Hand-over from the visit to a company that maintains solar parks. They walk the rows with hand-held cameras and want a four-wheeled electric inspection rover that drives along the rows and films the backs of the panels. They would take 60 a year. Their depots have hand tools, a welder and a drill press, and they do their own repairs.

**Work**
- Carry 500 N of instruments, held by M6 nuts for slot 8, besides its own cameras.
- At least 1.3 m/s on the flat. Climb 15° on dry grass fully loaded, and stay parked there with the power off.
- 48 V supply, 300 W average draw, 4 hours per charge. One mechanic swaps the battery in ten minutes.
- Turn round in a 5 m lane.
- Stand 100 mm clear of the ground when loaded.

**Size**
- At most 1.6 m long, 1.0 m wide with the wheels turned either way, and 850 mm high in any camera position.
- At most 160 kg without instruments, for their van ramps.

**Cameras**
- One thermal (0.42 kg) and one zoom camera (0.33 kg). Bodies are up to 60 × 60 × 96 mm, with lenses 34 mm long. Each has two M4 holes 50 mm apart and two 3 mm pin holes 76 mm apart, and needs 24 V and Ethernet.
- Aim all round without unwinding, from 30° below level to 80° above, and hold that aim with the motors off.
- Allow 2 kg at the front of the camera mount for later lenses.

**Also on board**
- Their sealed computer: 148 × 258 mm over the feet, 91 mm high, four M4 holes on 120 × 244 mm, 3.6 kg, 12 V, 60 W, with a USB modem stick. Two satellite antennas need open sky.

**Surroundings**
- Outdoors, IP54, on rough grass and gravel. People work in the rows, so it needs a stop button, and it must stop before it pushes anyone it touches.

**Cost**
- Aim for a build cost of 18,000 euros without cameras and computer.

The designer's answer:

**What the slope asks of the wheels**

I size the drive at the limits: 160 kg plus 50 kg. On 15° of grass, with a rolling resistance of 0.08, the pull is 210 × 9.81 × (0.259 + 0.077) = 692 N. On 360 mm tyres that is 125 Nm in all. The other fixed sum is energy: 300 W for 4 h is 1,200 Wh, so a 48 V, 30 Ah pack (1,440 Wh) holds a fifth more.

The first choice is how it turns. Skid steering needs no steering gear, but it drags the tyres sideways. With friction 0.8 each tyre grips with 210 × 9.81 × 0.8 / 4 = 412 N. To turn on the spot over a 770 mm wheelbase and a 630 mm track, about 319 N of that must be pull, or about 115 Nm at the wheels of each side. That is more than the hill asks, and it tears up the grass. Four driven wheels would share it, but they mean four motors, reducers, brakes and drives. The cost aim settles it: two driven rear wheels and steered front wheels.

Each rear wheel then needs 62 Nm. A 2.4 Nm frameless motor through a 28:1 planetary reducer gives 67 Nm before losses and about 63 Nm after them. The reducer is rated at 130 Nm. At 80 rpm the wheel runs 1.5 m/s and the motor 2,240 rpm, inside its 2,400. A spring-applied 4 Nm brake on the motor shaft holds 112 Nm at the wheel, and its hand lever frees the wheel for pushing.

**Hanging a motor on a sprung wheel**

Wishbones at the rear would need jointed half-shafts. I use trailing arms and put motor, reducer and axle in line on the arm, so no shaft has to bend. The price is width: the two encoders end 15 mm apart at the centre line. The arm is two 8 mm S355 plates with a tube between them. Its pivot sits only 140 mm above the ground, which keeps down the lift that the drive force gives the tail.

The axle runs in two 6205 bearings with centres 36 mm apart, and the tyre's middle overhangs the outer one by 25.5 mm. With 0.6 kN on the wheel and a shock factor of three, the outer bearing sees 1.8 × 61.5 / 36 = 3.1 kN, against a static rating of 7.8 kN. A sideways slide with friction 0.8 gives (0.6 × 61.5 + 0.48 × 180) / 36 = 3.4 kN.

The front wheels hang on double wishbones with plain spherical joints. All four corners have about 60 mm of travel on coil-over dampers. Every arm pivot on the frame is a steel sleeve in plastic bushes, clamped by an M10 bolt, which a depot can replace.

For steering on the spot I take 500 N per wheel, friction 0.8 and a 50 mm contact radius: 20 Nm each, or about 31 Nm at the 88 mm pitman arm. The servo gear motor gives 46 Nm and peaks at 120 Nm. The tie rods start 20 mm beyond the centre line and cross, so the inner wheel turns further than the outer, 29.7° against 24.7°. The outer front bumper corner then sweeps a radius of about 2.15 m.

**Frame, battery and boxes**

At 60 a year neither a moulded shell nor press tools pay. The frame is 30 × 30 × 2 mm steel tube, sawn, drilled in jigs and welded, with laser-cut plates for lugs and bulkheads. Bolted aluminium profile would need a bracket at every joint, and the depots can weld steel. The deck is 2 mm aluminium, laser cut, bent and welded, which saves mass up high where it carries little load. The two slotted rails stand directly over the frame's top tubes, so the 500 N goes straight into steel.

The battery is the heaviest bought part, 14 kg, so it lies low between the axles. It slides out to the left, between the wheels, on taped runners. Four M6 screws hold the front plate, and a spring latch stops the drawer on the way out. The electronics box slides out to the rear. All its cables end in sealed plugs, so a depot swaps the box and repairs it indoors.

**A head that stays where it is put**

Two kilograms at 78 mm from the tilt axis is 1.5 Nm. A small stepper of 0.4 Nm behind a 2.5:1 belt makes 1 Nm and would drop the load. Adding a 60-tooth worm stage gives an estimated 9.6 Nm, and the worm's lead angle of 4.4° should lock it with the power off. Pan and tilt use the same motor, pulleys, worm and wheel. Both worms lie in one milled frame, which goes in as a unit.

The cameras sit in two housings, one at each end of a hollow tilt shaft, so they nearly balance about the pan axis. A single housing on one side would load the pan bearings off centre. Their leads run through the shaft and take one loose turn round it. Endless pan needs a slip ring; an 18-way one sits in the pedestal, with fourteen ways in use.

The head body and pedestal are sand cast in A356. They are hollow shapes with a few machined seats: a pattern is affordable at this number, a casting die isn't, and milling the body from solid would start with a 7 kg block. The housings are sawn from one extrusion that serves both sides. Their rear caps and the head's cap are printed in PA12. Lip seals, gaskets and foam tape close the head.

**Putting it together**

The frame is welded and coated first, then come the steering gear, the corners as bench-built units, wheels, bumpers and deck. The slot nuts must go into the rails before the rails' own screws: a screw head stands 3.3 mm above the slot's floor, and a nut's underside only 1.3 mm. Computer and head follow on their plates, then the electronics box and the battery, in the way they come out in service. The head is closed on the bench: its cap goes on once its leads are plugged in.

**Where it meets the brief, and where it gives way**

- **Payload, 500 N:** to be load tested. A wide load has to sit behind the antennas, on the last 280 mm or so of the rails, or it blocks their sky. All twelve nuts in the rails hold the computer and head. The instruments' own must be added before the rails are screwed down, as extra nuts between rail screws mean taking a screw out.
- **Speed:** met, 1.5 m/s against 1.3.
- **Climbing 15°:** to be tested. Each wheel's 63 Nm stands against 62 at the mass limit, or about 57 at the estimated mass, and grip is open too.
- **Parking on 15°:** missed. The brakes are strong enough, but only the rear wheels have them. Nose down and empty they carry about 39% of the weight and need friction of 0.66. Dry grass may just give that. Wet grass won't, so it needs chocks there. Before release the front wheels need power-off brakes too, with hand levers like the rear ones: with all four held, the slope asks for a friction of only tan 15° = 0.27. Their size and their room beside the hubs have to be worked out.
- **Four hours at 300 W:** a new pack gives 4.8 h at that draw. But loaded on grass at 1.3 m/s, rolling takes 214 W and the computer, router, cameras and brakes 117 W, together 331 W before losses. The buyer must say how long it stands still, and the draw itself is to be tested.
- **Battery swap in ten minutes:** to be tested.
- **Turning in 5 m:** met, about 4.3 m.
- **Ground clearance:** to be tested. It is 118 mm empty and about 108 mm loaded on round tyres, so they may squash by 8 mm. At full bump it falls to about 87 mm.
- **Size:** met, against 1.6 m, 1.0 m and 850 mm. Length is 1,400 mm over the bumpers, and about 1,420 mm when a camera housing swings past the front one. Width is 760 mm straight and about 870 mm at full lock. Height is about 770 mm at the worst tilt.
- **Mass:** estimated at 143 kg, to be weighed. The missing brakes and scanners must fit in the other 17 kg.
- **Aim:** met, endless pan and tilt from 40° down to 90° up, against 30° and 80°. Torque for 2 kg is met; holding on rough ground with the motors off is to be tested.
- **Cameras, computer and antennas:** fixings (50 and 76 mm, 120 × 244 mm) and supplies (24 V, 12 V) met. Open sky is missed: the computer hides the front antenna's sky ahead up to about 33°, and a camera housing swung to the rear up to about 40°. Such a housing also hides the rear antenna's sky, up to about 28°. Both antennas must be raised or moved, and reception is to be tested. The modem stick stands in the open and can be knocked off, so it needs a guard.
- **IP54:** to be tested. The steering motor, lamps, stop buttons, safety edges, charging socket, antennas and modem still need a stated rating.
- **Stop button:** met, with one at the tail and one in the middle of the nose, as someone caught at the front can't reach the tail. They are wired in series, so either stops the rover.
- **Stopping before it pushes:** missed. Braking from 1.5 m/s takes about 0.4 m, and the bumper's rubber edge is only 25 mm deep. The tyres also stand 45 mm outside the bumpers on each side, with no edge. Near people it must slow to a creep and stop short of them, so before release it needs an outdoor safety scanner at each end, with a field wider than the tyres and longer than the stopping distance measured downhill, both loaded and empty. Tall grass may trip the scanners, and they eat into the cost aim.
- **Cost:** not costed; a priced parts list has to come before release. Two driven wheels, welded tube, like drives for pan and tilt, and printed caps serve it.

The model still lacks the front-wheel brakes with their hand levers, the safety scanners, the instruments' slot nuts, the modem's guard and a clear place for the antennas.

One more point is open: the front tyre's middle lies 97 mm outside its steering axis, so a knock on one wheel pulls at the steering. A 500 N knock puts about 38 Nm on the gear motor. Both drives at their peak against one blocked wheel make about 105 Nm if the rear tyres grip, near its own peak, so its maker must state what shock it stands.

design.py (build123d, millimetres) builds the pieces and their assembly, and ends with product, the parts list, where each made piece names the folder of its shop programs. Part 1 of 5:

FILE: design.py
"""Solar plant inspection rover: Ackermann base with sprung wheels, payload deck and twin-camera pan-tilt head."""
import math
from collections import defaultdict
from contextlib import contextmanager

from build123d import *


# ---- Wheels; y sizes are half widths
WHEEL_R, TYRE_W, LUG_H, LUGS = 180, 130, 14, 11
FRONT_X, REAR_X = 382, -388
SEAT_Y, DISC_T = 312, 6  # hub face, and the two rim discs together
RIM_D, RIM_W, RIM_LIP, RIM_PCD = 152, 100, 176, 125  # 6 x 4 inch split rim
HUB_PCD, HUB_PILOT, HUB_D, HUB_T, HUB_NOSE = 90, 62, 108, 12, 22
B6205, B6005, B6002, B6805, B688 = (25, 52, 15), (25, 47, 12), (15, 32, 9), (25, 37, 7), (8, 16, 5)  # bore, outside, width
BEARING_GAP = 21  # between the two bearings of a wheel
AXLE_THREAD, AXLE_END, AXLE_WASHER = 16, 42, (17, 35, 5)
TIGHT = 0.02  # an N7 seat is this much under its ring
SLIP, GRIP = 0.02, 0.01  # a g6 shaft is this much under its size, a k5 shaft this much over
OVERSIZE = 0.04  # of the bushes and plugs that are pushed in
LEAD_IN = 0.5  # chamfer at the mouth of a seat
EDGE_BREAK = 0.3  # taken off the cut edges of the sheets that a hand meets; they are drawn square

# ---- Frame
TUBE, TUBE_WALL, TUBE_R, VENT = 30, 2, 4, 4
SIDE_Y, SILL_Z, MID_Z, TOP_Z = 154, 140, 305, 428  # tube centres
POST_X = (-580, -152, 126, 570)
NOSE_POST_Y, SPINE_Y, SILL_Y = 112, 30, 254
CROSS_L, POST_L = 2 * SIDE_Y - TUBE, TOP_Z - SILL_Z - TUBE
BUMPER_ARM_L, BUMPER_L, EDGE_W, EDGE_PITCH = 115, 670, 25, 270
PLATE, THICK_PLATE = 5, 8
CRUSH_D = 14  # sleeves, welded in and dressed flush, keep the bumpers' bolts from crushing the tubes
BELLY_T = 2

# ---- Deck
DECK_Z, SKIN, SKIN_R = 445, 2, 3
DECK_Y, CREASE_Y, CREASE_Z, SKIRT_LEAN, SKIRT_L = 228, 276, 410, 22, 78
NOSE_X, TAIL_X, TOP_FRONT_X, TOP_REAR_X = 624, -636, 603, -606
FACET_X, FACET_START, FACET_TOP_Y, NOSE_Z = 200, 250, 204, 428
NOSE_LOW, TAIL_LOW = ((259, 376), (146, 339)), ((247, 342), (146, 342))
TAIL_NOTCH = (142, 360)  # the electronics box passes under it
REAR_ARCH = ((-604, 80), (-548, 11, 40), (-262, 11, 50), (-228, 45, 6), (-196, 45, 6), (-172, 0))  # x, depth down the skirt
FRONT_ARCH = ((112, 0), (171, 39, 4), (186, 11, 25), (520, 11, 25), (550, 37, 6), (640, 37))
DECK_SCREW_X, DECK_SCREW_Y, TAB_W, TAB_L = (-576, -182, 151, 566), 186, 18, 28
SLOPE_HOLE_X, SLOPE_HOLE_DOWN = (-135, 83), 46
LAMP_Y, LAMP_Z, LAMP_STUD = 200, 384, ((-52, 6), (56, 18))
LAMP = ((-31, 24, 6), (44, 21, 5), (44, 0, 6), (-27, -29, 8), (-42, -10, 10))
STOP_Y, STOP_Z, STOP_TRAVEL = -65, 378, 5
RAIL_X, RAIL_W, RAIL_H, RAIL_BOLT_X = (-570, 572), 40, 16, (-480, -100, 250, 430)  # slot 8 profile 40 x 16
SLOT, SLOT_LIP, SLOT_DEEP, SLOT_WIDE = 8, 4.5, 12.2, 20
RAIL_Z = DECK_Z + RAIL_H
PAYLOAD_X, PAYLOAD_L, PAYLOAD_W, PAYLOAD_T, PAYLOAD_PITCH = (207, 468), 222, 352, 3, 92
PAYLOAD_Z, SPARE_HOLES = RAIL_Z + PAYLOAD_T, (5.5, 16, (89, 121))  # in the head plate: diameter, from its front edge, y
ANTENNA_X, GROUND_D, GROUND_T = (-234, -28), 96, 2
ANTENNA_EAR, ANTENNA_SCREWS = 5, ((0, 34), (0, -34))
LAPTOP_AT, LAPTOP, LAPTOP_OPEN = (-484, -16), (204, 326, 13), 44

# ---- Suspension
PIVOT_L, PIVOT_D, PIVOT_PLAY = 116, 25, 0.4
BUSH = (16, 18, 17, 24, 1)  # bore, seat, length, flange, its thickness
LOWER_PIVOT, UPPER_PIVOT, KINGPIN_Y = (64, 138), (84, 228), 218  # (y, z)
WISHBONE_T, WISHBONE_SWING = 10, 11.5
BALL_JOINT = (10, 22, 12, 7, 18)  # GE10 FW: bore, outside, ball width, ring width, ball diameter
SPIGOT_D, KINGPIN_D, KINGPIN_NECK, STUB_SHANK = 14, 36, 28, 20
CLEVIS, CLEVIS_HOLE, CLEVIS_RISE, CLEVIS_OVER = (30, 35, 3), 20, 30, 13
CLEVIS_PLAY, CLEVIS_LEAD = 0.3, 1  # the cheeks are milled this much wider than the eye, with a lead-in, and stay bare inside
DAMPER_LEAN, FRONT_DAMPER_Y = 21, 156
FRONT_EYE = (FRONT_X, LOWER_PIVOT[1] - BALL_JOINT[3] / 2 + WISHBONE_T + CLEVIS_RISE)  # (x, z)
FRONT_TOP_Z = TOP_Z - TUBE / 2 - CLEVIS_RISE
FRONT_TOP = (FRONT_EYE[0] - (FRONT_TOP_Z - FRONT_EYE[1]) * math.tan(math.radians(DAMPER_LEAN)), FRONT_TOP_Z)
REAR_DAMPER_Y, REAR_EYE, REAR_TOP = 200, (-383, 242), (-292, TOP_Z)
ARM_PIVOT, ARM_PIVOT_Y = (-194, SILL_Z), 186  # low, so that the drive lifts the tail little
ARM_OUTER_Y, ARM_INNER_Y, ARM_SWING, ARM_TIE = 232, 180, 9, (-305, 166)
EYE_W, DAMPER_D, DAMPER_FOOT, DAMPER_TOP, DAMPER_SEAT = 24, 32, 22, 143, 26
SPRING_D, COLLAR_T, COLLAR_PILOT = 50, 8, (36, 3)
# The rear spring (22 N/mm) stands on a sliding seat. Under the rover's weight the seat rests on the collar; where the wheel hangs
# further than that spring reaches, a soft helper spring lifts the seat after it and keeps it seated
HELPER, SEAT_T, SEAT_PLAY, SEAT_LIFT = dict(outside=42, wire=2, coils=5, free=58, shut=24), 3, 0.5, 26.5
DAMPERS = {"Front": dict(length=math.dist(FRONT_EYE, FRONT_TOP), bump=16.1, droop=18, collar=87, foot=0, wire=6.5, coils=8, free=130),
           "Rear": dict(length=math.dist(REAR_EYE, REAR_TOP), bump=33.7, droop=33.4, collar=36, foot=HELPER["shut"] + SEAT_T, wire=6, coils=7, free=125.5)}

# ---- Steering
STEER_X, PITMAN_L, STEER_ARM, STEER_Z, STEER_LOCK = 404, 88, (112, 14), 197, 35
PITMAN_CROSS = 20  # each tie rod starts this far beyond the centre line, so that the inner wheel turns further than the outer
SHELF_Z, SHELF_Y, SHELF_END, NOTCH = 226, 60, 452, (52, 185)
STEER_PILOT, STEER_BOLTS, STEER_SHAFT, STEER_COLLAR, STEER_SHAFT_L = 60, 72, 20, (25, 5), 41  # the shaft's collar and end, from the flange
PITMAN_HUB, PITMAN_SET_Z, END_WASHER = (36, 32), 17, (6.6, 30, 5)  # a screw in the shaft's M6 centre hole (DIN 332) clamps the hub to the collar
PITMAN_FOOT = SHELF_Z + THICK_PLATE - STEER_SHAFT_L - 1 - STEER_Z  # the hub ends 1 beyond the shaft
BALL_SPACER, ROD_END_IN, JAM_NUT = 10, 30, 5
PIN_WASHER = (10.5, 20, 2)  # ISO 7089, under the head of the pitman arm's tapped pin: it keeps the tip off the tie rod that crosses below
ROD_END = (10, 14, 10.5, 28, 19.05, 48, 29)  # M10: bore, ball width, eye width, eye, ball, length, thread length
TIE_L = math.dist((STEER_X + PITMAN_L, -PITMAN_CROSS), (FRONT_X + STEER_ARM[0], KINGPIN_Y + STEER_ARM[1]))

# ---- Wheel drive, as y along the rear axle
RATIO = 28
REDUCER_D, REDUCER_L, REDUCER_PILOT, REDUCER_PCD, REDUCER_FLANGE = 90, 90, 68, 80, 6
CARRIER_Y = ARM_OUTER_Y + THICK_PLATE
MOTOR_Y = ARM_OUTER_Y - REDUCER_L  # motor sizes below run inward from this face
MOTOR_D, MOTOR_L, MOTOR_WALL, MOTOR_PILOT, MOTOR_PCD, TIE_PCD = 110, 74, 14, 50, 100, 98
GLAND, GLAND_AT, GLAND_X, MOTOR_CABLE = (20, 7, 24, 24, 13), 60, MOTOR_D / 2 - 2, 11  # M20 x 1.5: thread, its length, across flats, height, bore
STATOR_D, STATOR_BORE, STATOR_L, STATOR_AT, WINDING, ROTOR_BORE = 85, 63, 23, 22, 5.5, 51
SHIELD_T, SHIELD_BOSS, BRAKE_PILOT = 10, 8, 2
BRAKE_D, BRAKE_L, BRAKE_PCD, BRAKE_BORE, BRAKE_LEAD_Z, BRAKE_LEVER = 87, 42.3, 72, 26, 30, 110
BRAKE_Z = MOTOR_L + SHIELD_T - BRAKE_PILOT
BRAKE_SWITCH, BRAKE_SWITCH_R, BRAKE_SWITCH_Z = (10, 20, 10), BRAKE_D / 2 + 4, 19  # under the hand release's yoke
ENCODER, ENCODER_SCREWS = (44, 10, 1.5), [(0, 17.5), (0, -17.5)]  # diameter, height, spigot
MAGNET, HOLDER_D, HOLDER_SOCKET, HOLDER_L = (6, 3), 20, 9, 15
ROTOR_END_D, ROTOR_NOSE, ROTOR_TAIL = 14, 30, BRAKE_Z + 34

# ---- Battery bay
DRAWER_W, DRAWER_H, DRAWER_T, DRAWER_LIP, DRAWER_SIDE = 244, 128, 1.5, 20, 30
RUNNER_X, GLIDE = 70, (20, 1)  # the runners' place, and the width and thickness of their tape
BAY_X, BAY_Z, BAY_Y = (POST_X[1] + POST_X[2]) / 2, SILL_Z + TUBE / 2 + GLIDE[1], SIDE_Y + TUBE / 2
BATTERY, BATTERY_PLUG, LID_SCREWS, LID_SIDE, LID_STOP = (236, 294, 123), (0, 88), (190, 314), 20, 10
PAD, PAD_Y, BUFFER, BUFFER_Z = (200, 25, 5), 130, (200, 22, 20), 24  # foam over the battery and at its ends, each squeezed by 1.5
FRONT_T, FRONT_SCREW_Z, NUT_FLANGE = 3, (24, 104), 1.5  # the drawer's front plate seats on four rivet nuts
CHARGE_AT, HANDLE_AT, HANDLE = (-90, 60), (20, 80), (120, 10, 40)  # the handle's centres, bar and height
ROOF_Z, ROOF_T, ROOF_Y, LATCH_AT, LATCH_PITCH, LATCH_STROKE = BAY_Z + LID_STOP + DRAWER_H + 1, 3, 160, (-60, 112), 30, 6
ROUTER, ROUTER_AT, ROUTER_PITCH, EAR_T = (130, 100, 42), (28, -50), 150, 3

BOX_X, BOX_Z, BOX_L, BOX_Y, BOX_H = -400, 273, 420, 134, 80
LEDGE, LEDGE_L, LEDGE_SCREWS, LEDGE_SCREW_Y = (25, 40, 4), 400, (40, 360), 121  # angle 40 x 25 x 4; its screws from the box's front
BOX_LID_T, BOX_LID_LIP, BOX_SEAL = 1.5, 16, (10, 3, 2)  # the seal's width, thickness and gap
BOX_LID_SCREW_X, BOX_LID_SCREW_Y, BOX_LID_SCREW_Z = (-150, 0, 150), (-60, 60), 73
BOX_UNITS = {"Servo drive": ((120, 76, 32), ((100, 79), (100, -79), (100, 0))),  # size and places on the floor
             "Converter 24 V": ((70, 110, 32), ((-3, -58),)), "Converter 12 V": ((70, 110, 32), ((-3, 58),)),
             "Contactor": ((76, 46, 44), ((-88, 15),)), "Safety controller": ((90, 70, 32), ((-90, 79),)),
             "Precharge module": ((36, 64, 28), ((-158, -60),))}
UNIT_INSET = 8
BASE_BOARD, BASE_BOARD_AT, BOARD_INSET, BOARD_T = (90, 110), (-92, -68), 4.5, 1.6
BASE_PLUGS = {"supply": (34, 36), "head": (34, 16), "steering": (34, -4), "lamps": (34, -20), "computer": (34, -36),
              "guard": (-34, 30), "left drive": (-34, -6), "right drive": (-34, -30)}
FUSE_BOX, FUSE_BOX_AT, FUSE_BOX_STUDS = (84, 36, 40), (20, 38), (102, 28)  # it stands through the rear wall, and opens from outside
ISOLATOR_AT, RESET_AT, PANEL_HOLE, SOCKET_Z, FLOOR_SOCKET_X = (104, 46), (-62, 38), 22.3, 50, 178  # IEC 60947-5-1, 22 mm
SOCKET_KINDS = {"Battery socket": (22, 14, 14), "Motor socket": (22, 14, 14), "Signal socket": (16, 12, 6)}  # thread, length inside and outside
FRONT_SOCKETS = {"charger": ("Motor", 104), "battery": ("Battery", 70), "steering": ("Motor", 36), "front edge": ("Signal", 6),
                 "router": ("Signal", -22), "lamps": ("Signal", -50), "head": ("Signal", -78), "computer": ("Signal", -106)}  # kind, y
FLOOR_SOCKETS = {"left motor": ("Motor", MOTOR_Y - GLAND_AT), "left brake": ("Signal", 30), "right brake": ("Signal", -30), "right motor": ("Motor", GLAND_AT - MOTOR_Y)}
FUSE_Y = {"right drive": -17, "24 V": -8, "precharge": -1, "steering": 6, "12 V": 14, "charger": 23, "left drive": 34}  # the branches' terminals
REAR_SOCKETS = {"stop button": (-104, 50), "rear edge": (-104, 24)}  # y, z

# ---- Computer
COMPUTER_X, CASE, CASE_BEVEL = 180, (148, 230, 88), 12
FIN_PITCH, FIN_GAP, SIDE_FIN, TOP_FIN, TOP_GAP = 10, 6, 6, 12, 3.5
PORT_PLATE, PORT_Z, BUTTON_Z = (174, 52, 3), 6, 38
CASE_FOOT, FOOT_SCREWS, CASE_LIFT = (148, 258, 3), (120, 244), 8
CASE_Z = PAYLOAD_Z + CASE_LIFT + CASE_FOOT[2]

# ---- Head: pedestal sizes from its foot, body sizes as z over the floor
HEAD_X, STAND_H, STAND_PITCH = 503, 30, 128
FOOT_Z = PAYLOAD_Z + STAND_H
FLANGE, FLANGE_T, FLANGE_R, CONE_D, CONE_FLAT, NECK_D, PEDESTAL_H = 158, 12, 12, 170, 74, 116, 70
CAST_WALL, CAST_STOCK, DRAFT = 5, 1.5, 1.5
PLUG_Z, PLUG_FACE, BASE_COVER, BASE_COVER_SCREWS = 30, 76, 146, 100
PEDESTAL_TOP, SPINDLE_FLANGE, SPINDLE_PCD, SPINDLE_COLLAR, SPINDLE_BORE, SLIP_RING_PCD = 16, (62, 8), 50, 35, 14, 34
NECK_Z, BODY_Z, FLOOR_Z, RIM_Z, DIP_Z, TILT_Z = 566, 597, 605, 696, 681, 654
BODY_X, BODY_Y, BAND_Z, BAND_RISE, BAND_STEP = 74, 70, 607, 9, 1
CHEEK_IN, BOSS_IN, WALL_IN = 63, 58, 63
DIP_X = (26, 54)
CAP_MID, CAP_END, CAP_WALL = (DIP_Z, 54, 717, 727), (RIM_Z, 62, 703, 712), 3  # edge z, shoulder y and z, crown z
CAP_SCREWS, CAP_MID_SCREW, CAP_SEAL = (68, 57), 62, (4, 2, 1.4)  # the seal's width, thickness and gap
PAN_SEAT_Z = 603  # top of the pan bearings
MODULE, TEETH, WHEEL_W, WHEEL_OUTSIDE, WHEEL_HUB, WHEEL_HUB_L, BACKLASH = 1, 60, 8, 63.2, 36, 10.4, 0.1
WORM_D, WORM_L = 13, 18
HELIX = math.degrees(math.asin(MODULE / WORM_D))
WORM_LEAD = math.pi * MODULE / math.cos(math.radians(HELIX))
WHEEL_D = MODULE * TEETH / math.cos(math.radians(HELIX))
WORM_CENTRES = round((WHEEL_D + WORM_D) / 2, 1)
WORM_Z, WORM_X = TILT_Z - WORM_CENTRES, {"Pan": -WORM_CENTRES, "Tilt": 46}
FRAME_X, FRAME_Y, FRAME_H, FRAME_SCREWS, FRAME_HOLE, MESH_SHIFT = (-53, 56.5), 36, 25, (48, 60), 66, 3
PLATE_SCREWS = [(-48.5, 5.7), (-25.5, 20), (32.5, 5.7), (53.5, 22)]  # x and height: one on each side of each worm's bearings
THRUST, THRUST_SHIM = (8, 16, 5), (8.1, 11, 0.5)  # F8-16M: bore, outside, height; the shim keeps it off the 688's outer ring
THRUST_DISC, ADJUSTER_ROOM, ADJUSTER_L = (15.9, 2), 4.5, 12  # a locked set screw in the board plate takes up each worm's end play through a disc
GEAR_PLATE, MAGNET_R, BELT_TAKE_UP = 3, 24, 1
STEPPER, STEPPER_X = (35, 52, 26, 22, 5, 20), {"Pan": -24, "Tilt": 12}  # NEMA 14: side, length, holes, pilot, shaft, its length
BELT_L, PULLEY_TEETH, BELT_PITCH = {"Pan": 200, "Tilt": 212}, (16, 40), 2  # GT2
BELT_Y, PULLEY_FACE, BELT_W = FRAME_Y + GEAR_PLATE + 12, 7, 6
PULLEY_R = [n * BELT_PITCH / 2 / math.pi for n in PULLEY_TEETH]
BELT_SPAN = {axis: length - math.pi * sum(PULLEY_R) for axis, length in BELT_L.items()}
BELT_CENTRES = {axis: (span + math.sqrt(span ** 2 - 8 * (PULLEY_R[1] - PULLEY_R[0]) ** 2)) / 4 for axis, span in BELT_SPAN.items()}
STEPPER_Z = {axis: round(WORM_Z + math.sqrt(BELT_CENTRES[axis] ** 2 - (STEPPER_X[axis] - WORM_X[axis]) ** 2), 1) for axis in BELT_L}
HEAD_BOARD, HEAD_BOARD_Z, STANDOFF_L = (104, 58), 661, 8
HEAD_PLUGS = {"pan switch": -39, "pan motor": -29, "supply": -18, "left camera": -7.5, "data": 4.5, "right camera": 16.5,
              "tilt motor": 29, "tilt switch": 39}  # along its top edge
SWITCH_W, SWITCH_H, SWITCH_TIP = 6.4, 6, 9  # a home switch, and its tip from its screw
PAN_SWITCH_Z, PAN_SWITCH_POST = WORM_Z + WHEEL_W / 2 + 2.5 + SWITCH_TIP, 12  # it hangs on the board plate, its tip 2.5 over the magnet
TILT_SWITCH, SWITCH_LIFT = (32, 20.5), 6  # the tilt's magnet faces its switch 3 degrees inside the lower limit
TILT_UP, TILT_RANGE = 38, (-40, 90)
TILT_BORE, TILT_PCD, POD_PILOT, TILT_SEAL, CLIP = 10, 17.5, 2, (25, 40, 5), (23.9, 1.2, 1.3)
PAN_SEAL, DOWEL, DOWEL_OUT = (SPINDLE_COLLAR, 52, 7), (3, 10), 4  # dowels clock each pod on the shaft and each camera on its riser
STOP_PIN, STOP_PIN_R, STOP_SLOT, OVERRUN = (6, 14), 26, (8, 3.5), 3  # the tilt stops, so many degrees past the range
POD_X, POD_W, POD_H, POD_L, POD_R, POD_WALL, POD_BACK = 78, 98, 94, 156, (6, 18), 3, 7
POD_SCREWS = ((9, 39), (86, 35))  # across, up
RIB_W, RIB_H, TOP_RIB_X, SIDE_RIB_Z, ACCESS_D = 10, 3, 51, -10, 26
GASKET_T, GASKET_GAP = 1, 0.8  # as cut, and as squeezed
BEZEL_T, WINDOW_D, WINDOW_T, POD_CAP_L, POD_CAP_CUT = 18, 68, 3, 28, 26
SHADE_L, SHADE_T, SHADE_PITCH, SHADE_R, SHADE_KNEE, SHADE_HEM, SHADE_MITRE = 204, 1.5, 118, 20, -32, 13, (16, 5)
RISER, RISER_SCREWS, RISER_GUIDE, CAMERA_H, CAMERA_SCREWS, CAMERA_DOWELS = (30, 148), 110, (2, 2.5), 60, 50, 76

UP, DOWN, AHEAD, BACK, LEFT, RIGHT = (0, 0, 1), (0, 0, -1), (1, 0, 0), (-1, 0, 0), (0, 1, 0), (0, -1, 0)
SIDES = {1: "left", -1: "right"}
STANDING, HANGING = (Align.CENTER, Align.CENTER, Align.MIN), (Align.CENTER, Align.CENTER, Align.MAX)
CLEAR = {3: 3.4, 4: 4.5, 5: 5.5, 6: 6.6, 8: 9, 10: 10.5}
CLINCH = {4: (5.4, 7.9), 5: (6.4, 8.7)}  # shank, body
NYLON = {3: (3.2, 7, 0.5), 4: (4.3, 9, 0.8)}  # sealing washers: bore, outside, thickness


# ======================================================================== sketch and feature helpers
def plane(origin, normal, x_dir=None):
    """The plane through origin; its x lies along the product's x unless that is its normal."""
    normal = Vector(normal).normalized()
    x_dir = Vector(x_dir or (AHEAD if abs(normal.X) < 0.9 else LEFT))
    return Plane(origin, x_dir - normal * x_dir.dot(normal), normal)


def at(origin, normal=UP, x_dir=None):
    return plane(origin, normal, x_dir).location


def polar(radius, degrees):
    return radius * math.cos(math.radians(degrees)), radius * math.sin(math.radians(degrees))


def circle_of(diameter, count, start=45):
    return [polar(diameter / 2, start + k * 360 / count) for k in range(count)]


def corners_of(width, depth):
    return [(i * width / 2, j * depth / 2) for i in (1, -1) for j in (1, -1)]


def both_halves(points):
    """A half outline, from bottom to top on the plus side, with its mirror image."""
    return [*points, *[(-p[0], *p[1:]) for p in points[::-1]]]


def rounded_face(corners):
    anticlockwise = sum(a[0] * b[1] - a[1] * b[0] for a, b in zip(corners, [*corners[1:], corners[0]])) > 0
    face = Face(Wire.make_polygon([c[:2] for c in corners][::1 if anticlockwise else -1]))
    for corner in corners:
        if len(corner) > 2 and corner[2]:
            face = face.fillet_2d(corner[2], [min(face.vertices(), key=lambda v: math.dist((v.X, v.Y), corner[:2]))])
    return face


class Outline(BaseSketchObject):
    """A polygon whose corners are (u, v), or (u, v, radius) where they are rounded."""

    def __init__(self, *corners, mode=Mode.ADD):
        super().__init__(rounded_face(corners), mode=mode)


class Profile(BaseSketchObject):
    """The half section of a round piece: corners (diameter, z), or (diameter, z, chamfer)."""

    def __init__(self, *corners):
        points, path = [Vector(c[0] / 2, c[1]) for c in corners], []
        for k, (point, corner) in enumerate(zip(points, corners)):
            beside = (points[k - 1], points[(k + 1) % len(points)])
            path += [point + (other - point).normalized() * corner[2] for other in beside] if len(corner) > 2 else [point]
        super().__init__(rounded_face([(p.X, p.Y) for p in path]))


def inside_of(points, thickness):
    """The line that lies one thickness to the right of a folded line."""
    points = [Vector(*p) for p in points]
    normals = [(b - a).normalized().cross(Vector(UP)) for a, b in zip(points, points[1:])]
    moved = [p + (m + n) * (thickness / (1 + m.dot(n))) for p, m, n in zip(points, [normals[0], *normals], [*normals, normals[-1]])]
    return [(p.X, p.Y) for p in moved]


class Folded(BaseSketchObject):
    """The section of bent sheet: points is its outside, running clockwise; radius is the inside one."""

    def __init__(self, points, thickness, radius):
        inner = inside_of(points, thickness)
        outer = [points[0], *[(*p, radius + thickness) for p in points[1:-1]], points[-1]]
        super().__init__(rounded_face(outer + [inner[-1], *[(*p, radius) for p in inner[-2:0:-1]], inner[0]]))


class Link(BaseSketchObject):
    """The outline of a belt round circles (x, y, radius), listed anticlockwise."""

    def __init__(self, *circles, mode=Mode.ADD):
        pairs = list(zip(circles, circles[1:] + circles[:1]))
        ways = [math.degrees(math.atan2(b[1] - a[1], b[0] - a[0]) - math.acos((a[2] - b[2]) / math.dist(a[:2], b[:2]))) for a, b in pairs]
        on = lambda c, angle: Vector(*c[:2]) + Vector(*polar(c[2], angle))
        edges = []
        for k, (a, b) in enumerate(pairs):
            wrap = (ways[k] - ways[k - 1]) % 360
            edges += [Edge.make_three_point_arc(on(a, ways[k - 1]), on(a, ways[k - 1] + wrap / 2), on(a, ways[k])), Edge.make_line(on(a, ways[k]), on(b, ways[k]))]
        super().__init__(Face(Wire(edges)), mode=mode)


def drill(diameter, depth, points, face=Plane.XY):
    """Holes that go into the piece from points on a face."""
    with Locations(*[face.location * Pos(*p) for p in points]):
        Cylinder(diameter / 2, depth, align=HANGING, mode=Mode.SUBTRACT)


def lead_in(diameter, points, face=Plane.XY, size=LEAD_IN):
    """A 45 degree chamfer at the mouth of each hole."""
    with Locations(*[face.location * Pos(*p) for p in points]):
        Cone(diameter / 2 - 1, diameter / 2 + size, size + 1, align=HANGING, mode=Mode.SUBTRACT)


def discs(diameter, points, mode=Mode.SUBTRACT):
    with Locations(*points):
        Circle(diameter / 2, mode=mode)


def block(x, y, z, mode=Mode.ADD):
    """A box between two values on each axis."""
    with Locations((sum(x) / 2, sum(y) / 2, sum(z) / 2)):
        Box(abs(x[1] - x[0]), abs(y[1] - y[0]), abs(z[1] - z[0]), mode=mode)


def rod(diameter, z0, z1, mode=Mode.ADD):
    with Locations((0, 0, (z0 + z1) / 2)):
        Cylinder(diameter / 2, abs(z1 - z0), mode=mode)


KEYS = {5: (5, 16, 3, 2.3), 6: (6, 14, 3.5, 2.8), 8: (7, 25, 4, 3.3)}  # DIN 6885 by width: height, length, depth in shaft and in hub
LONG_KEY = 32


def key_seat(width, shaft, z, length=None):
    """A closed key seat on the +x side of a shaft."""
    with BuildSketch(Plane.YZ.offset(shaft / 2 - KEYS[width][2])) as slot:
        with Locations((0, z)):
            SlotOverall(length or KEYS[width][1], width, rotation=90)
    extrude(slot.sketch, amount=width, dir=AHEAD, mode=Mode.SUBTRACT)


def keyway(width, bore, z):
    """A keyway on the +x side of a bore."""
    block((0, bore / 2 + KEYS[width][3]), (-width / 2, width / 2), z, Mode.SUBTRACT)


# ======================================================================== frame
def tube(length, down=(), across=(), top=(), bottom=(), back=(), vent=True):
    """Square tube along x from 0. Holes are (x, diameter): down and across go through both walls, the others through one."""
    with BuildPart() as piece:
        with BuildSketch(Plane.YZ):
            RectangleRounded(TUBE, TUBE, TUBE_R)
            RectangleRounded(TUBE - 2 * TUBE_WALL, TUBE - 2 * TUBE_WALL, TUBE_R - TUBE_WALL, mode=Mode.SUBTRACT)
        extrude(amount=length)
        for x, diameter in down:
            drill(diameter, TUBE, [(x, 0, TUBE / 2)])
        for x, diameter in top:
            drill(diameter, TUBE / 2, [(x, 0, TUBE / 2)])
        for x, diameter in across:
            drill(diameter, TUBE, [(x, 0, TUBE / 2)], Plane.XZ)
        for way, holes in ((DOWN, bottom), (LEFT, back)):
            for x, diameter in holes:
                drill(diameter, TUBE / 2, [(x, 0, TUBE / 2)], plane((0, 0, 0), way))
        if vent:
            drill(VENT, TUBE / 2, [(length / 2, 0)], plane((0, 0, -TUBE / 2), DOWN))  # weld vent and drain
    return piece.part


FRAME_REAR, FRAME_FRONT = POST_X[0] - TUBE / 2, POST_X[3] + TUBE / 2
BOSS_D, RIVET_NUT_HOLE, HEAD_HOLE = 20, 9, 10  # an M5 head passes one wall and bears on the other


def make_top_rail():
    return tube(FRAME_FRONT - FRAME_REAR, top=[(x - FRAME_REAR, RIVET_NUT_HOLE) for x in RAIL_BOLT_X], across=[(REAR_TOP[0] - FRAME_REAR, BOSS_D)])


def make_side_rail():
    return tube(POST_X[2] - POST_X[1], vent=False)


def make_mid_rail():
    return tube(POST_X[1] - POST_X[0] - TUBE)


def make_sill():
    return tube(2 * SILL_Y)


def make_cross_tube():
    return tube(CROSS_L)


def make_nose_tube():
    return tube(2 * NOSE_POST_Y - TUBE)


def make_post():
    return tube(POST_L)


def make_bay_post():
    return tube(POST_L, top=[(GLIDE[1] + z, RIVET_NUT_HOLE) for z in FRONT_SCREW_Z])


def make_spine():
    return tube(POST_X[3] - POST_X[2] - TUBE)


CRUSH_HOLE, BUMPER_BOLT_Y = CRUSH_D + 0.25, [s * y for s in SIDES for y in (NOSE_POST_Y, SIDE_Y)]


def bolt_sleeve(bore):
    with BuildPart() as sleeve:
        rod(CRUSH_D, -TUBE / 2, TUBE / 2)
        rod(bore, -TUBE / 2, TUBE / 2, Mode.SUBTRACT)
    return sleeve.part


def make_crush_sleeve():
    return bolt_sleeve(CLEAR[8])


def make_tapped_sleeve():
    """M8, in the bumper arms: no nut or bolt end hangs under them."""
    return bolt_sleeve(8)


def make_bumper_arm():
    return tube(BUMPER_ARM_L, down=[(BUMPER_ARM_L - TUBE / 2, CRUSH_HOLE)])


def make_bumper():
    """One bar for both ends: it has the holes for the front arms and for the rear ones."""
    screws = [BUMPER_L / 2 + k * EDGE_PITCH for k in (-1, 0, 1)]
    return tube(BUMPER_L, down=[(BUMPER_L / 2 + y, CRUSH_HOLE) for y in BUMPER_BOLT_Y],
                across=[(x, CLEAR[5]) for x in screws], back=[(x, HEAD_HOLE) for x in screws])


def make_arm_tie():
    return tube(ARM_OUTER_Y - ARM_INNER_Y - THICK_PLATE)


def make_belly_plate():
    with BuildPart() as plate:
        with BuildSketch():
            RectangleRounded(POST_X[2] - POST_X[1], 2 * SIDE_Y - 16, 6)
            discs(8, corners_of(180, 200))  # drains
        extrude(amount=BELLY_T)
    return plate.part


def make_bulkhead():
    """Stands across the two spine tubes and carries the four wishbone pivots."""
    (low_y, low_z), (high_y, high_z), ear, seat = LOWER_PIVOT, UPPER_PIVOT, 16, SPINE_Y + TUBE / 2 + 0.2
    with BuildPart() as plate:
        with BuildSketch():
            Outline(*both_halves([(seat, SILL_Z + TUBE / 2), (seat, low_z - ear), (low_y + ear, low_z - ear, 14), (low_y + ear, NOTCH[1] - 15),
                                  (high_y + ear, high_z - ear), (high_y + ear, high_z + ear, 14), (SHELF_Y + 0.2, high_z + ear), (SHELF_Y + 0.2, SHELF_Z),
                                  (NOTCH[0], SHELF_Z), (*NOTCH, 5)]))
            discs(CLEAR[10], [(s * y, z) for s in SIDES for y, z in (LOWER_PIVOT, UPPER_PIVOT)])
        extrude(amount=PLATE)
    return plate.part


def make_steering_shelf():
    """The slot lets the gearmotor down with its pitman arm on."""
    rear, front = FRONT_X - PIVOT_L / 2 - PLATE - STEER_X, SHELF_END - STEER_X
    with BuildPart() as plate:
        with BuildSketch():
            Outline((rear, -SHELF_Y), (front, -SHELF_Y, 4), (front, SHELF_Y, 4), (rear, SHELF_Y))
            Circle(STEER_PILOT / 2 + 0.25, mode=Mode.SUBTRACT)
            with Locations((front, 0)):
                Rectangle(2 * front, 48, mode=Mode.SUBTRACT)
            discs(6, corners_of(STEER_BOLTS, STEER_BOLTS))
        extrude(amount=THICK_PLATE)
    return plate.part


def make_arm_lug():
    reach = POST_X[1] - TUBE / 2 - ARM_PIVOT[0]
    with BuildPart() as lug:
        with BuildSketch():
            Outline((reach, -13), (reach, 13), (8, 16, 10), (-16, 16, 14), (-16, -16, 14), (8, -16, 10))
            discs(CLEAR[10], [(0, 0)])
        extrude(amount=PLATE)
    return lug.part


def make_deck_tab():
    root = SIDE_Y + TUBE / 2 - DECK_SCREW_Y
    with BuildPart() as tab:
        with BuildSketch():
            Outline((-TAB_W / 2, root), (TAB_W / 2, root), (TAB_W / 2, root + TAB_L, 5), (-TAB_W / 2, root + TAB_L, 5))
            discs(5, [(0, 0)])
        extrude(amount=THICK_PLATE)
    return tab.part


BOSS_L = REAR_DAMPER_Y - EYE_W / 2 - (SIDE_Y - TUBE / 2) + 3


def make_damper_boss():
    with BuildPart() as boss:
        with BuildSketch(Plane.XZ):
            Profile((0, -BOSS_L), (BOSS_D - 0.2, -BOSS_L, 1), (BOSS_D - 0.2, 0, 0.5), (0, 0))
        revolve(axis=Axis.Z)
        drill(10, 28, [(0, 0)])
    return boss.part


def clevis(side):
    """A channel along the damper, mitred to its lean; the eye's bolt lies on x."""
    (width, depth, wall), cheek = CLEVIS, (EYE_W + CLEVIS_PLAY) / 2
    tip, floor = depth - CLEVIS_HOLE, wall - CLEVIS_HOLE
    with BuildPart() as piece:
        with BuildSketch(Plane.XY.offset(CLEVIS_OVER)):
            Outline(*both_halves([(width / 2, -CLEVIS_HOLE), (width / 2, tip), (cheek + CLEVIS_LEAD, tip), (cheek, tip - CLEVIS_LEAD), (cheek, floor)]))
        extrude(amount=-2 * CLEVIS_RISE)
        with BuildSketch(Plane.XZ.offset(-floor)):  # lead-in at the free end
            Outline(*both_halves([(cheek, CLEVIS_OVER - CLEVIS_LEAD), (cheek + CLEVIS_LEAD, CLEVIS_OVER)]))
        extrude(amount=-depth, mode=Mode.SUBTRACT)
        across, along = polar(1, 90 - side * DAMPER_LEAN)
        split(bisect_by=plane((0, 0, -CLEVIS_RISE / along), (across, 0, along)))
        drill(CLEAR[10], width, [(0, 0, width / 2)], Plane.YZ)
    return piece.part


def make_left_clevis():
    return clevis(1)


def make_right_clevis():
    return clevis(-1)


# ======================================================================== deck
SLOPE = math.atan2(DECK_Z - CREASE_Z, CREASE_Y - DECK_Y)
SLOPE_L = math.hypot(DECK_Z - CREASE_Z, CREASE_Y - DECK_Y)
SLOPE_WAY, SKIRT_WAY = polar(1, -math.degrees(SLOPE)), polar(1, -90 - SKIRT_LEAN)
DECK_HALF = [(DECK_Y, DECK_Z), (CREASE_Y, CREASE_Z), (CREASE_Y + SKIRT_L * SKIRT_WAY[0], CREASE_Z + SKIRT_L * SKIRT_WAY[1])]
DECK_LINE = [(-y, z) for y, z in DECK_HALF[::-1]] + DECK_HALF
NOSE_LINE = [(TOP_FRONT_X, DECK_Z), (NOSE_X, NOSE_Z), (NOSE_X, NOSE_LOW[1][1])]
TAIL_LINE = [(-TOP_REAR_X, DECK_Z), (-TAIL_X, CREASE_Z), (-TAIL_X, TAIL_LOW[1][1])]  # drawn facing forward
SEAM, BEND_ROOM = 0.1, 3  # weld gap between the deck's sheets; a slanted edge ends this far before a bend
TOP_END = inside_of(NOSE_LINE, SKIN)[0][0] - SEAM
TOP_START = -inside_of(TAIL_LINE, SKIN)[0][0] + SEAM


def facet_corners(side):
    """Under side of a corner facet: its tip, and its ends on the top and on the slope."""
    (y, z), (top, bend, _) = inside_of(DECK_LINE, SKIN)[3], [Vector(*p) for p in inside_of(NOSE_LINE, SKIN)]
    low = top + (bend - top).normalized() * (math.dist(*NOSE_LINE[:2]) - BEND_ROOM)
    return [Vector(FACET_X, side * y, z), Vector(TOP_END, side * FACET_TOP_Y, z), Vector(low.X - SEAM, side * (y + (z - low.Y) / math.tan(SLOPE)), low.Y)]


FACET_LOW_Y = facet_corners(1)[2].Y


def facet_plane(side):
    tip, top, low = facet_corners(side)
    return plane(tip, (top - tip).cross(low - tip), top - tip)


def facet_outline(side):
    """The facet without its needle point."""
    tip, top, low = facet_corners(side)
    start = [tip + (end - tip) * ((FACET_START - FACET_X) / (end.X - FACET_X)) for end in (top, low)]
    return [start[0], top, low, start[1]]


def side_plane(side, corner, way):
    """A flank of the deck: u is x, v runs down the flank from its upper corner."""
    return Plane((0, side * corner[0], corner[1]), AHEAD, Vector(AHEAD).cross(Vector(0, side * way[0], way[1])))


def make_deck():
    rear, front, bend = TAIL_X + SKIN + SEAM, NOSE_X - SKIN - SEAM, 4.3
    blunt, *_ = facet_outline(1)
    with BuildPart() as deck:
        with BuildSketch(Plane.YZ.offset(rear)):
            Folded(DECK_LINE, SKIN, SKIN_R)
        extrude(amount=front - rear)
        block((TAIL_X, TOP_START), (-DECK_Y - 2, DECK_Y + 2), (DECK_Z - 6, DECK_Z + 1), Mode.SUBTRACT)
        with BuildSketch(Plane.XY.offset(DECK_Z)):  # room for the nose and the corner facets
            half = [(NOSE_X, DECK_Y), (FACET_START - 0.2, DECK_Y), (FACET_START - 0.2, blunt.Y - SEAM), (TOP_END, FACET_TOP_Y - SEAM)]
            Outline(*half, *[(x, -y) for x, y in half[::-1]])
        extrude(amount=-2 * SKIN, mode=Mode.SUBTRACT)
        for side in SIDES:
            slope = side_plane(side, DECK_HALF[0], SLOPE_WAY)
            low, start = [slope.to_local_coords(p) for p in facet_outline(side)[2:]]
            with BuildSketch(slope):
                Outline((FACET_START - 0.2, 0), (NOSE_X, 0), (NOSE_X, low.Y + SEAM), (low.X, low.Y + SEAM), (FACET_START - 0.2, start.Y + SEAM))
                Outline((TAIL_X, 0), (TOP_START, 0), (TOP_START, BEND_ROOM), (rear + 2.8, SLOPE_L - bend), (TAIL_X, SLOPE_L - bend))
                discs(6, [(x, SLOPE_HOLE_DOWN) for x in SLOPE_HOLE_X])
                Outline((REAR_ARCH[-1][0], SLOPE_L - bend), (FRONT_ARCH[0][0], SLOPE_L - bend), (FRONT_ARCH[0][0], SLOPE_L + 5), (REAR_ARCH[-1][0], SLOPE_L + 5))
            extrude(amount=6, both=True, mode=Mode.SUBTRACT)
            with BuildSketch(side_plane(side, DECK_HALF[1], SKIRT_WAY)):  # wheel arches and the battery bay's opening
                Outline(*REAR_ARCH[:-1], (REAR_ARCH[-1][0], 2 * bend), (REAR_ARCH[-1][0], 2), (FRONT_ARCH[0][0], 2), (FRONT_ARCH[0][0], 2 * bend),
                        *FRONT_ARCH[1:], (FRONT_ARCH[-1][0], REAR_ARCH[0][1]))
            extrude(amount=3, both=True, mode=Mode.SUBTRACT)
        drill(CLEAR[5], SKIN, [(x, s * DECK_SCREW_Y, DECK_Z) for x in DECK_SCREW_X for s in SIDES])
        drill(14, SKIN, [(x, s * SIDE_Y, DECK_Z) for x in RAIL_BOLT_X for s in SIDES])  # the rivet nuts' heads lie in these
        drill(CLINCH[4][0], SKIN, [(middle + x, y, DECK_Z) for middle in ANTENNA_X for x, y in ANTENNA_SCREWS])
    return deck.part


def strip_plane(line):
    """The outside of the sloping strip of nose or tail: u is y, v runs down the strip."""
    (top_x, top_z), (x, z), _ = line
    return Plane((top_x, 0, top_z), LEFT, Vector(LEFT).cross(Vector(x - top_x, 0, z - top_z)))


def end_panel(line, top_y, bend_y, face):
    """Nose or tail: a sloping strip over an upright face, whose half outline is given from the bottom."""
    (top_x, top_z), (x, z), _ = line
    run = math.hypot(x - top_x, top_z - z)
    with BuildPart() as panel:
        with BuildSketch(Plane.XZ):
            Folded(line, SKIN, SKIN_R)
        extrude(amount=CREASE_Y + 1, both=True)
        for side in SIDES:
            with BuildSketch(strip_plane(line)):
                Outline((side * top_y, 0), (side * bend_y, run - BEND_ROOM), (side * bend_y, run + 2), (side * 290, run + 2), (side * 290, -1), (side * top_y, -1))
            extrude(amount=5, both=True, mode=Mode.SUBTRACT)
            with BuildSketch(Plane.YZ.offset(x)):
                Outline(*[(side * y, *rest) for y, *rest in [(face[0][0] - 1, face[0][1] - 1), *face, (bend_y, z - BEND_ROOM - 2), (bend_y, z), (290, z), (290, face[0][1] - 1)]])
            extrude(amount=5, both=True, mode=Mode.SUBTRACT)
    return panel.part


def make_nose():
    with BuildPart() as nose:
        add(end_panel(NOSE_LINE, FACET_TOP_Y - SEAM, FACET_LOW_Y - SEAM, [NOSE_LOW[1], (*NOSE_LOW[0], 8), (CREASE_Y, CREASE_Z, 4)]))
        with BuildSketch(Plane.YZ.offset(NOSE_X)):
            for side in SIDES:
                Outline(*[(side * (LAMP_Y + y), LAMP_Z + z, r) for y, z, r in LAMP])
                discs(4, [(side * (LAMP_Y + y), LAMP_Z + z) for y, z in LAMP_STUD], Mode.ADD)  # flush studs
            discs(PANEL_HOLE, [(0, STOP_Z)], Mode.ADD)
        extrude(amount=-SKIN, mode=Mode.SUBTRACT)
    return nose.part


def make_tail():
    with BuildPart() as tail:
        add(end_panel(TAIL_LINE, DECK_Y, CREASE_Y - 5, [TAIL_LOW[1], (*TAIL_LOW[0], 4), (CREASE_Y - 3, CREASE_Z - 8)]))
        with BuildSketch(Plane.YZ.offset(-TAIL_X)):
            Outline(*both_halves([(TAIL_NOTCH[0], TAIL_LOW[1][1] - 1), (*TAIL_NOTCH, 3)]))
            discs(PANEL_HOLE, [(-STOP_Y, STOP_Z)], Mode.ADD)
        extrude(amount=-SKIN, mode=Mode.SUBTRACT)
    return tail.part


def make_corner_facet():
    with BuildPart() as facet:
        with BuildSketch():
            Outline(*[tuple(facet_plane(1).to_local_coords(p))[:2] for p in facet_outline(1)])
        extrude(amount=SKIN)
    return facet.part


RAIL_HALF = [(RAIL_W / 2, 0, 2), (RAIL_W / 2, RAIL_H, 2), (SLOT / 2, RAIL_H, 0.5), (SLOT / 2, RAIL_H - SLOT_LIP, 0.5), (SLOT_WIDE / 2, RAIL_H - SLOT_LIP, 0.5),
             (SLOT_WIDE / 2, RAIL_H - SLOT_DEEP + 3), (SLOT_WIDE / 2 - 3, RAIL_H - SLOT_DEEP)]
RAIL_VOID = (15, 5, 10)  # centre, width, height


def make_rail():
    with BuildPart() as rail:
        with BuildSketch(Plane.YZ):
            Outline(*both_halves(RAIL_HALF))
            with Locations(*[(s * RAIL_VOID[0], RAIL_H / 2) for s in SIDES]):
                RectangleRounded(*RAIL_VOID[1:], 1, mode=Mode.SUBTRACT)
        extrude(amount=RAIL_X[1] - RAIL_X[0])
        bolts = [(x - RAIL_X[0], 0, RAIL_H) for x in RAIL_BOLT_X]
        drill(11, SLOT_LIP + 1, bolts)
        drill(CLEAR[6], RAIL_H, bolts)
    return rail.part


def payload_plate(holes, diameter):
    with BuildPart() as plate:
        with BuildSketch():
            RectangleRounded(PAYLOAD_L, PAYLOAD_W, 5)
            discs(CLEAR[6], [(k * PAYLOAD_PITCH, s * SIDE_Y) for k in (-1, 0, 1) for s in SIDES])
            discs(diameter, holes)
        extrude(amount=PAYLOAD_T)
    return plate.part


def make_computer_plate():
    return payload_plate([(COMPUTER_X - PAYLOAD_X[0] + x, y) for x, y in corners_of(*FOOT_SCREWS)], CLEAR[4])


HEAD_FEET = corners_of(STAND_PITCH, STAND_PITCH)


def make_head_plate():
    diameter, edge, row = SPARE_HOLES
    with BuildPart() as plate:
        add(payload_plate([(HEAD_X - PAYLOAD_X[1] + x, y) for x, y in HEAD_FEET], CLEAR[6]))
        drill(diameter, PAYLOAD_T, [(PAYLOAD_L / 2 - edge, s * y, PAYLOAD_T) for y in row for s in SIDES])
    return plate.part


def make_ground_plane():
    with BuildPart() as disc:
        rod(GROUND_D, 0, GROUND_T)
        drill(CLEAR[4], GROUND_T, ANTENNA_SCREWS, Plane.XY.offset(GROUND_T))
    return disc.part


# ======================================================================== battery bay and electronics box
def tray(length, width, height, end_height, thickness, lip=0):
    """Folded tray: two tall walls at the ends of y, with or without lips, and two walls at the ends of x."""
    y, x, corner = width / 2, length / 2, 2 * thickness + 0.5
    wall = [(y - lip, height)] * bool(lip) + [(y, height), (y, 0)]
    with BuildPart() as piece:
        with BuildSketch(Plane.YZ):
            Folded(wall + [(-u, v) for u, v in wall[::-1]], thickness, thickness)
        extrude(amount=x - corner, both=True)
        with BuildSketch(Plane.XZ):
            Folded([(x, end_height), (x, 0), (-x, 0), (-x, end_height)], thickness, thickness)
        extrude(amount=y - corner, both=True)
    return piece.part


LID_NUTS = corners_of(*LID_SCREWS)
CHARGE_STUDS = [(CHARGE_AT[0] + k * 14, CHARGE_AT[1]) for k in (1, -1)]
HANDLE_SCREWS = [(HANDLE_AT[0] + k * HANDLE[0] / 2, HANDLE_AT[1]) for k in (1, -1)]
FRONT_SCREWS = [(x - BAY_X, z) for x in POST_X[1:3] for z in FRONT_SCREW_Z]
LATCH_SCREWS, ROUTER_SCREWS = [(0, k * LATCH_PITCH / 2) for k in (1, -1)], [(k * ROUTER_PITCH / 2, 0) for k in (1, -1)]


def make_battery_drawer():
    """Its tall right end is the side panel of the bay. It slides out to the left between the wheels."""
    left_wall = Plane.XZ.offset(DRAWER_T - BAY_Y)
    with BuildPart() as drawer:
        add(tray(DRAWER_W, 2 * BAY_Y, DRAWER_H, DRAWER_SIDE, DRAWER_T, DRAWER_LIP))
        drill(CLINCH[4][0], DRAWER_T, LID_NUTS, Plane.XY.offset(DRAWER_H))
        drill(4, DRAWER_T, CHARGE_STUDS, left_wall)
        drill(CLEAR[5], DRAWER_T, HANDLE_SCREWS, left_wall)
    return drawer.part

def make_drawer_front():
    """Wider than the bay: it stops the drawer on the posts, and lets it in one way round only. y is up."""
    half = (POST_X[2] - POST_X[1] + TUBE) / 2
    with BuildPart() as plate:
        with BuildSketch():
            Outline(*both_halves([(half, 2, 5), (half, DRAWER_H, 5)]))
            discs(CLEAR[6], FRONT_SCREWS)
            discs(CLEAR[5], HANDLE_SCREWS)
            discs(CLEAR[4], CHARGE_STUDS)
        extrude(amount=FRONT_T)
    return plate.part


def make_battery_lid():
    """Its sides are turned down to stiffen it. Its far end is turned up: that runs under the roof, and meets the latch."""
    x, y, corner = DRAWER_W / 2, BAY_Y - 1, 2 * DRAWER_T + 0.5
    with BuildPart() as lid:
        with BuildSketch(Plane.XZ.offset(-y)):
            Folded([(-x, DRAWER_T - LID_SIDE), (-x, DRAWER_T), (x, DRAWER_T), (x, DRAWER_T - LID_SIDE)], DRAWER_T, DRAWER_T)
        extrude(amount=2 * y - corner)
        with BuildSketch(Plane.YZ):
            Folded([(0, 0), (-y, 0), (-y, LID_STOP)], DRAWER_T, DRAWER_T)
        extrude(amount=x - corner, both=True)
        with BuildSketch():
            discs(CLEAR[4], LID_NUTS, Mode.ADD)
            with Locations(BATTERY_PLUG):
                RectangleRounded(44, 56, 4)
        extrude(amount=DRAWER_T, mode=Mode.SUBTRACT)
    return lid.part


def make_bay_roof():
    """Welded between the four posts, it carries the router and the latch, and keeps the drawn drawer from tipping."""
    with BuildPart() as roof:
        with BuildSketch():
            RectangleRounded(POST_X[2] - POST_X[1] - TUBE, 2 * ROOF_Y, 2)
            with Locations((BATTERY_PLUG[0], ROOF_Y)):  # the battery's plug runs out along this slot
                RectangleRounded(48, 2 * (ROOF_Y - BATTERY_PLUG[1] + 28), 6, mode=Mode.SUBTRACT)
            with Locations(LATCH_AT):
                Circle(4.5, mode=Mode.SUBTRACT)
                discs(4, LATCH_SCREWS)
            with Locations(ROUTER_AT):
                discs(4, ROUTER_SCREWS)
        extrude(amount=ROOF_T)
    return roof.part


def make_battery_buffer():
    with BuildPart() as buffer:
        with BuildSketch():
            RectangleRounded(*BUFFER[:2], 3)
        extrude(amount=BUFFER[2])
    return buffer.part


def make_battery_pad():
    with BuildPart() as pad:
        with BuildSketch():
            RectangleRounded(*PAD[:2], 3)
        extrude(amount=PAD[2])
    return pad.part


def unit_screws(size, place=(0, 0)):
    return [(place[0] + k * (size[0] / 2 - UNIT_INSET), place[1] + k * (size[1] / 2 - UNIT_INSET)) for k in (1, -1)]


def board_holes(size, place=(0, 0)):
    return [(place[0] + x, place[1] + y) for x, y in corners_of(size[0] - 2 * BOARD_INSET, size[1] - 2 * BOARD_INSET)]


STANDOFF_HOLE, BOX_TOP = 4.2, BOX_H + BOX_SEAL[2]
BOX_NUTS = [(BOX_L / 2 - x, s * LEDGE_SCREW_Y) for x in LEDGE_SCREWS for s in SIDES]
BOX_LID_PLACES = [*[at((x, s * BOX_Y, BOX_LID_SCREW_Z), (0, s, 0)) for s in SIDES for x in BOX_LID_SCREW_X],
                  *[at((s * BOX_L / 2, y, BOX_LID_SCREW_Z), (s, 0, 0)) for s in SIDES for y in BOX_LID_SCREW_Y]]
ON_REAR_WALL = {name: at((-BOX_L / 2, *place), BACK) for name, place in (("Isolator", ISOLATOR_AT), ("Reset button", RESET_AT), ("Fuse box", FUSE_BOX_AT))}
SOCKETS = {**{name: (kind + " socket", at((BOX_L / 2, y, SOCKET_Z), AHEAD)) for name, (kind, y) in FRONT_SOCKETS.items()},
           **{name: (kind + " socket", at((FLOOR_SOCKET_X, y, 0), DOWN)) for name, (kind, y) in FLOOR_SOCKETS.items()},
           **{name: ("Signal socket", at((-BOX_L / 2, *place), BACK)) for name, place in REAR_SOCKETS.items()}}


def make_box_ledge():
    """Its heel lies along x; both ends are alike, so that it serves both sides."""
    width, height, wall = LEDGE
    with BuildPart() as ledge:
        with BuildSketch(Plane.YZ):
            Outline((0, 0), (width, 0), (width, wall), (wall, wall), (wall, height), (0, height))
        extrude(amount=LEDGE_L)
        drill(CLEAR[5], wall, [(x, SIDE_Y - TUBE / 2 - LEDGE_SCREW_Y, wall) for x in LEDGE_SCREWS])
    return ledge.part


def make_box_stop():
    with BuildPart() as stop:
        with BuildSketch():
            RectangleRounded(LEDGE[0], LEDGE[0], 3)
        extrude(amount=PLATE)
    return stop.part


def make_electronics_box():
    x, y, short, floor = BOX_L / 2, BOX_Y, SKIN + 0.2, Plane.XY.offset(SKIN)
    with BuildPart() as box:
        add(tray(BOX_L, 2 * BOX_Y, BOX_H, BOX_H, SKIN))
        for s in SIDES:
            block((short - x, x - short), (s * y, s * (y - SKIN)), (3 * SKIN, BOX_H))
            block((s * x, s * (x - SKIN)), (short - y, y - short), (3 * SKIN, BOX_H))
        drill(CLEAR[4], SKIN, [p for size, places in BOX_UNITS.values() for place in places for p in unit_screws(size, place)], floor)
        drill(STANDOFF_HOLE, SKIN, board_holes(BASE_BOARD, BASE_BOARD_AT), floor)
        drill(CLINCH[5][0], SKIN, BOX_NUTS, floor)
        for place in BOX_LID_PLACES:
            drill(CLINCH[4][0], SKIN, [(0, 0)], Plane(place))
        for kind, place in SOCKETS.values():
            drill(SOCKET_KINDS[kind][0] + 0.3, SKIN, [(0, 0)], Plane(place))
        for name in ("Isolator", "Reset button"):
            drill(PANEL_HOLE, SKIN, [(0, 0)], Plane(ON_REAR_WALL[name]))
        with BuildSketch(Plane(ON_REAR_WALL["Fuse box"])):
            RectangleRounded(FUSE_BOX[0] + 1, FUSE_BOX[1] + 1, 4)
            discs(4, corners_of(*FUSE_BOX_STUDS), Mode.ADD)
        extrude(amount=-SKIN, mode=Mode.SUBTRACT)
    return box.part


def make_corner_sealant():
    """The bead in the box's front left corner, which is its origin."""
    with BuildPart() as bead:
        with BuildSketch(Plane.XY.offset(SKIN)):
            Outline((-SKIN, -SKIN), (-SKIN - 9, -SKIN), (-SKIN, -SKIN - 9))
        extrude(amount=BOX_H - SKIN - 1)
        with Locations((-BOX_L / 2, -BOX_Y)):
            add(make_electronics_box(), mode=Mode.SUBTRACT)
    return bead.part


def make_box_lid():
    """A tray, stiff on all four sides. It is bent 0.3 wider than the box and drawn as its screws close it."""
    with BuildPart() as lid:
        with Locations(at((0, 0, BOX_TOP + BOX_LID_T), DOWN)):
            add(tray(BOX_L + 2 * BOX_LID_T, 2 * (BOX_Y + BOX_LID_T), BOX_LID_LIP, BOX_LID_LIP, BOX_LID_T))
        with Locations(*BOX_LID_PLACES):
            Cylinder(CLEAR[4] / 2, BOX_LID_T, align=STANDING, mode=Mode.SUBTRACT)
    return lid.part


def make_box_seal():
    """Foam tape round the lid's under side, at its free thickness."""
    width, thickness, _ = BOX_SEAL
    with BuildPart() as tape:
        with BuildSketch(Plane.XY.offset(BOX_TOP)):
            Rectangle(BOX_L - 1, 2 * BOX_Y - 1)
            Rectangle(BOX_L - 1 - 2 * width, 2 * (BOX_Y - width) - 1, mode=Mode.SUBTRACT)
        extrude(amount=-thickness)
    return tape.part


def bare_board(size):
    with BuildPart() as board:
        with BuildSketch():
            Rectangle(*size)
            discs(3.2, board_holes(size))
        extrude(amount=BOARD_T)
    return board.part


def make_base_board():
    return bare_board(BASE_BOARD)


# ======================================================================== suspension and steering
PIVOT_TUBE_L = PIVOT_L - 2 * BUSH[4] - PIVOT_PLAY
RING_SEAT = BALL_JOINT[3] / 2  # the joint's ring bears on a shoulder this far from the ball's centre


def make_pivot_tube():
    end = PIVOT_TUBE_L / 2
    with BuildPart() as piece:
        with BuildSketch(Plane.XZ):
            Profile((BUSH[1], -end, 0.5), (PIVOT_D, -end, 0.5), (PIVOT_D, end, 0.5), (BUSH[1], end, 0.5))
        revolve(axis=Axis.Z)
    return piece.part


def make_pivot_sleeve():
    end, outside = PIVOT_L / 2, BUSH[0] - 0.08
    with BuildPart() as sleeve:
        with BuildSketch(Plane.XZ):
            Profile((CLEAR[10], -end), (outside, -end, 0.5), (outside, end, 0.5), (CLEAR[10], end))
        revolve(axis=Axis.Z)
    return sleeve.part


def wishbone(reach, half, window):
    """A plate from the pivot tube, on the x axis, to the ball joint at y = reach."""
    with BuildPart() as plate:
        with BuildSketch(Plane.XY.offset(-RING_SEAT)):
            Outline(*both_halves([(48, PIVOT_D / 2), *half, (12, reach + 18, 14)]))
            Outline(*both_halves(window), mode=Mode.SUBTRACT)
        extrude(amount=WISHBONE_T)
        drill(BALL_JOINT[1] - TIGHT, BALL_JOINT[3], [(0, reach, RING_SEAT)])
        drill(BALL_JOINT[1] - 2, WISHBONE_T, [(0, reach, WISHBONE_T - RING_SEAT)])
        lead_in(BALL_JOINT[1] - TIGHT, [(0, 0)], plane((0, reach, -RING_SEAT), DOWN))
    return plate.part


def make_lower_wishbone():
    return wishbone(KINGPIN_Y - LOWER_PIVOT[0], [(48, 60, 40)], [(30, 28, 8), (26, 58, 8)])


def make_upper_wishbone():
    """The front damper passes through its window."""
    return wishbone(KINGPIN_Y - UPPER_PIVOT[0], [(48, 24, 10), (58, 42, 20), (58, 92, 25)], [(36, 27, 8), (45, 46, 10), (45, 88, 14), (24, 110, 12)])


def make_kingpin():
    """Its origin is on the wheel's axis; the stub axle passes through along x."""
    low, high = LOWER_PIVOT[1] + BALL_JOINT[2] / 2 - WHEEL_R, UPPER_PIVOT[1] - BALL_JOINT[2] / 2 - WHEEL_R
    step = STEER_Z - WHEEL_R
    with BuildPart() as post:
        with BuildSketch(Plane.XZ):
            Profile((0, low), (SPIGOT_D, low), (SPIGOT_D, low + 6), (KINGPIN_D, low + 6, 1), (KINGPIN_D, step), (KINGPIN_NECK, step),
                    (KINGPIN_NECK, high - 6, 1), (SPIGOT_D, high - 6), (SPIGOT_D, high), (0, high))
        revolve(axis=Axis.Z)
        drill(10, 19, [(0, 0, high)])
        drill(10, 19, [(0, 0)], plane((0, 0, low), DOWN))
        drill(STUB_SHANK, KINGPIN_D, [(0, 0, KINGPIN_D / 2)], Plane.YZ)
    return post.part


def axle_end():
    """From the end of the 25 mm slip seat to the axis: pilot for the washer, relief and thread for the M16 nut; z = 0 is the hub's face."""
    seat = B6205[2] - 1
    return [(B6205[0] - SLIP, seat, 0.5), (16.8, seat), (16.8, seat + 3), (AXLE_THREAD - 3, seat + 3), (AXLE_THREAD - 3, seat + 7), (AXLE_THREAD, seat + 7),
            (AXLE_THREAD, AXLE_END, 1.5), (0, AXLE_END)]


def make_stub_axle():
    back, collar, shoulder = KINGPIN_Y - KINGPIN_D / 2 - SEAT_Y, KINGPIN_Y + KINGPIN_D / 2 - SEAT_Y, -BEARING_GAP - B6205[2]
    with BuildPart() as axle:
        with BuildSketch(Plane.XZ):
            Profile((0, back), (STUB_SHANK - 0.1, back, 1), (STUB_SHANK - 0.1, collar), (31, collar, 1), (31, shoulder, 0.5), (B6205[0] - SLIP, shoulder), *axle_end())
        revolve(axis=Axis.Z)
    return axle.part
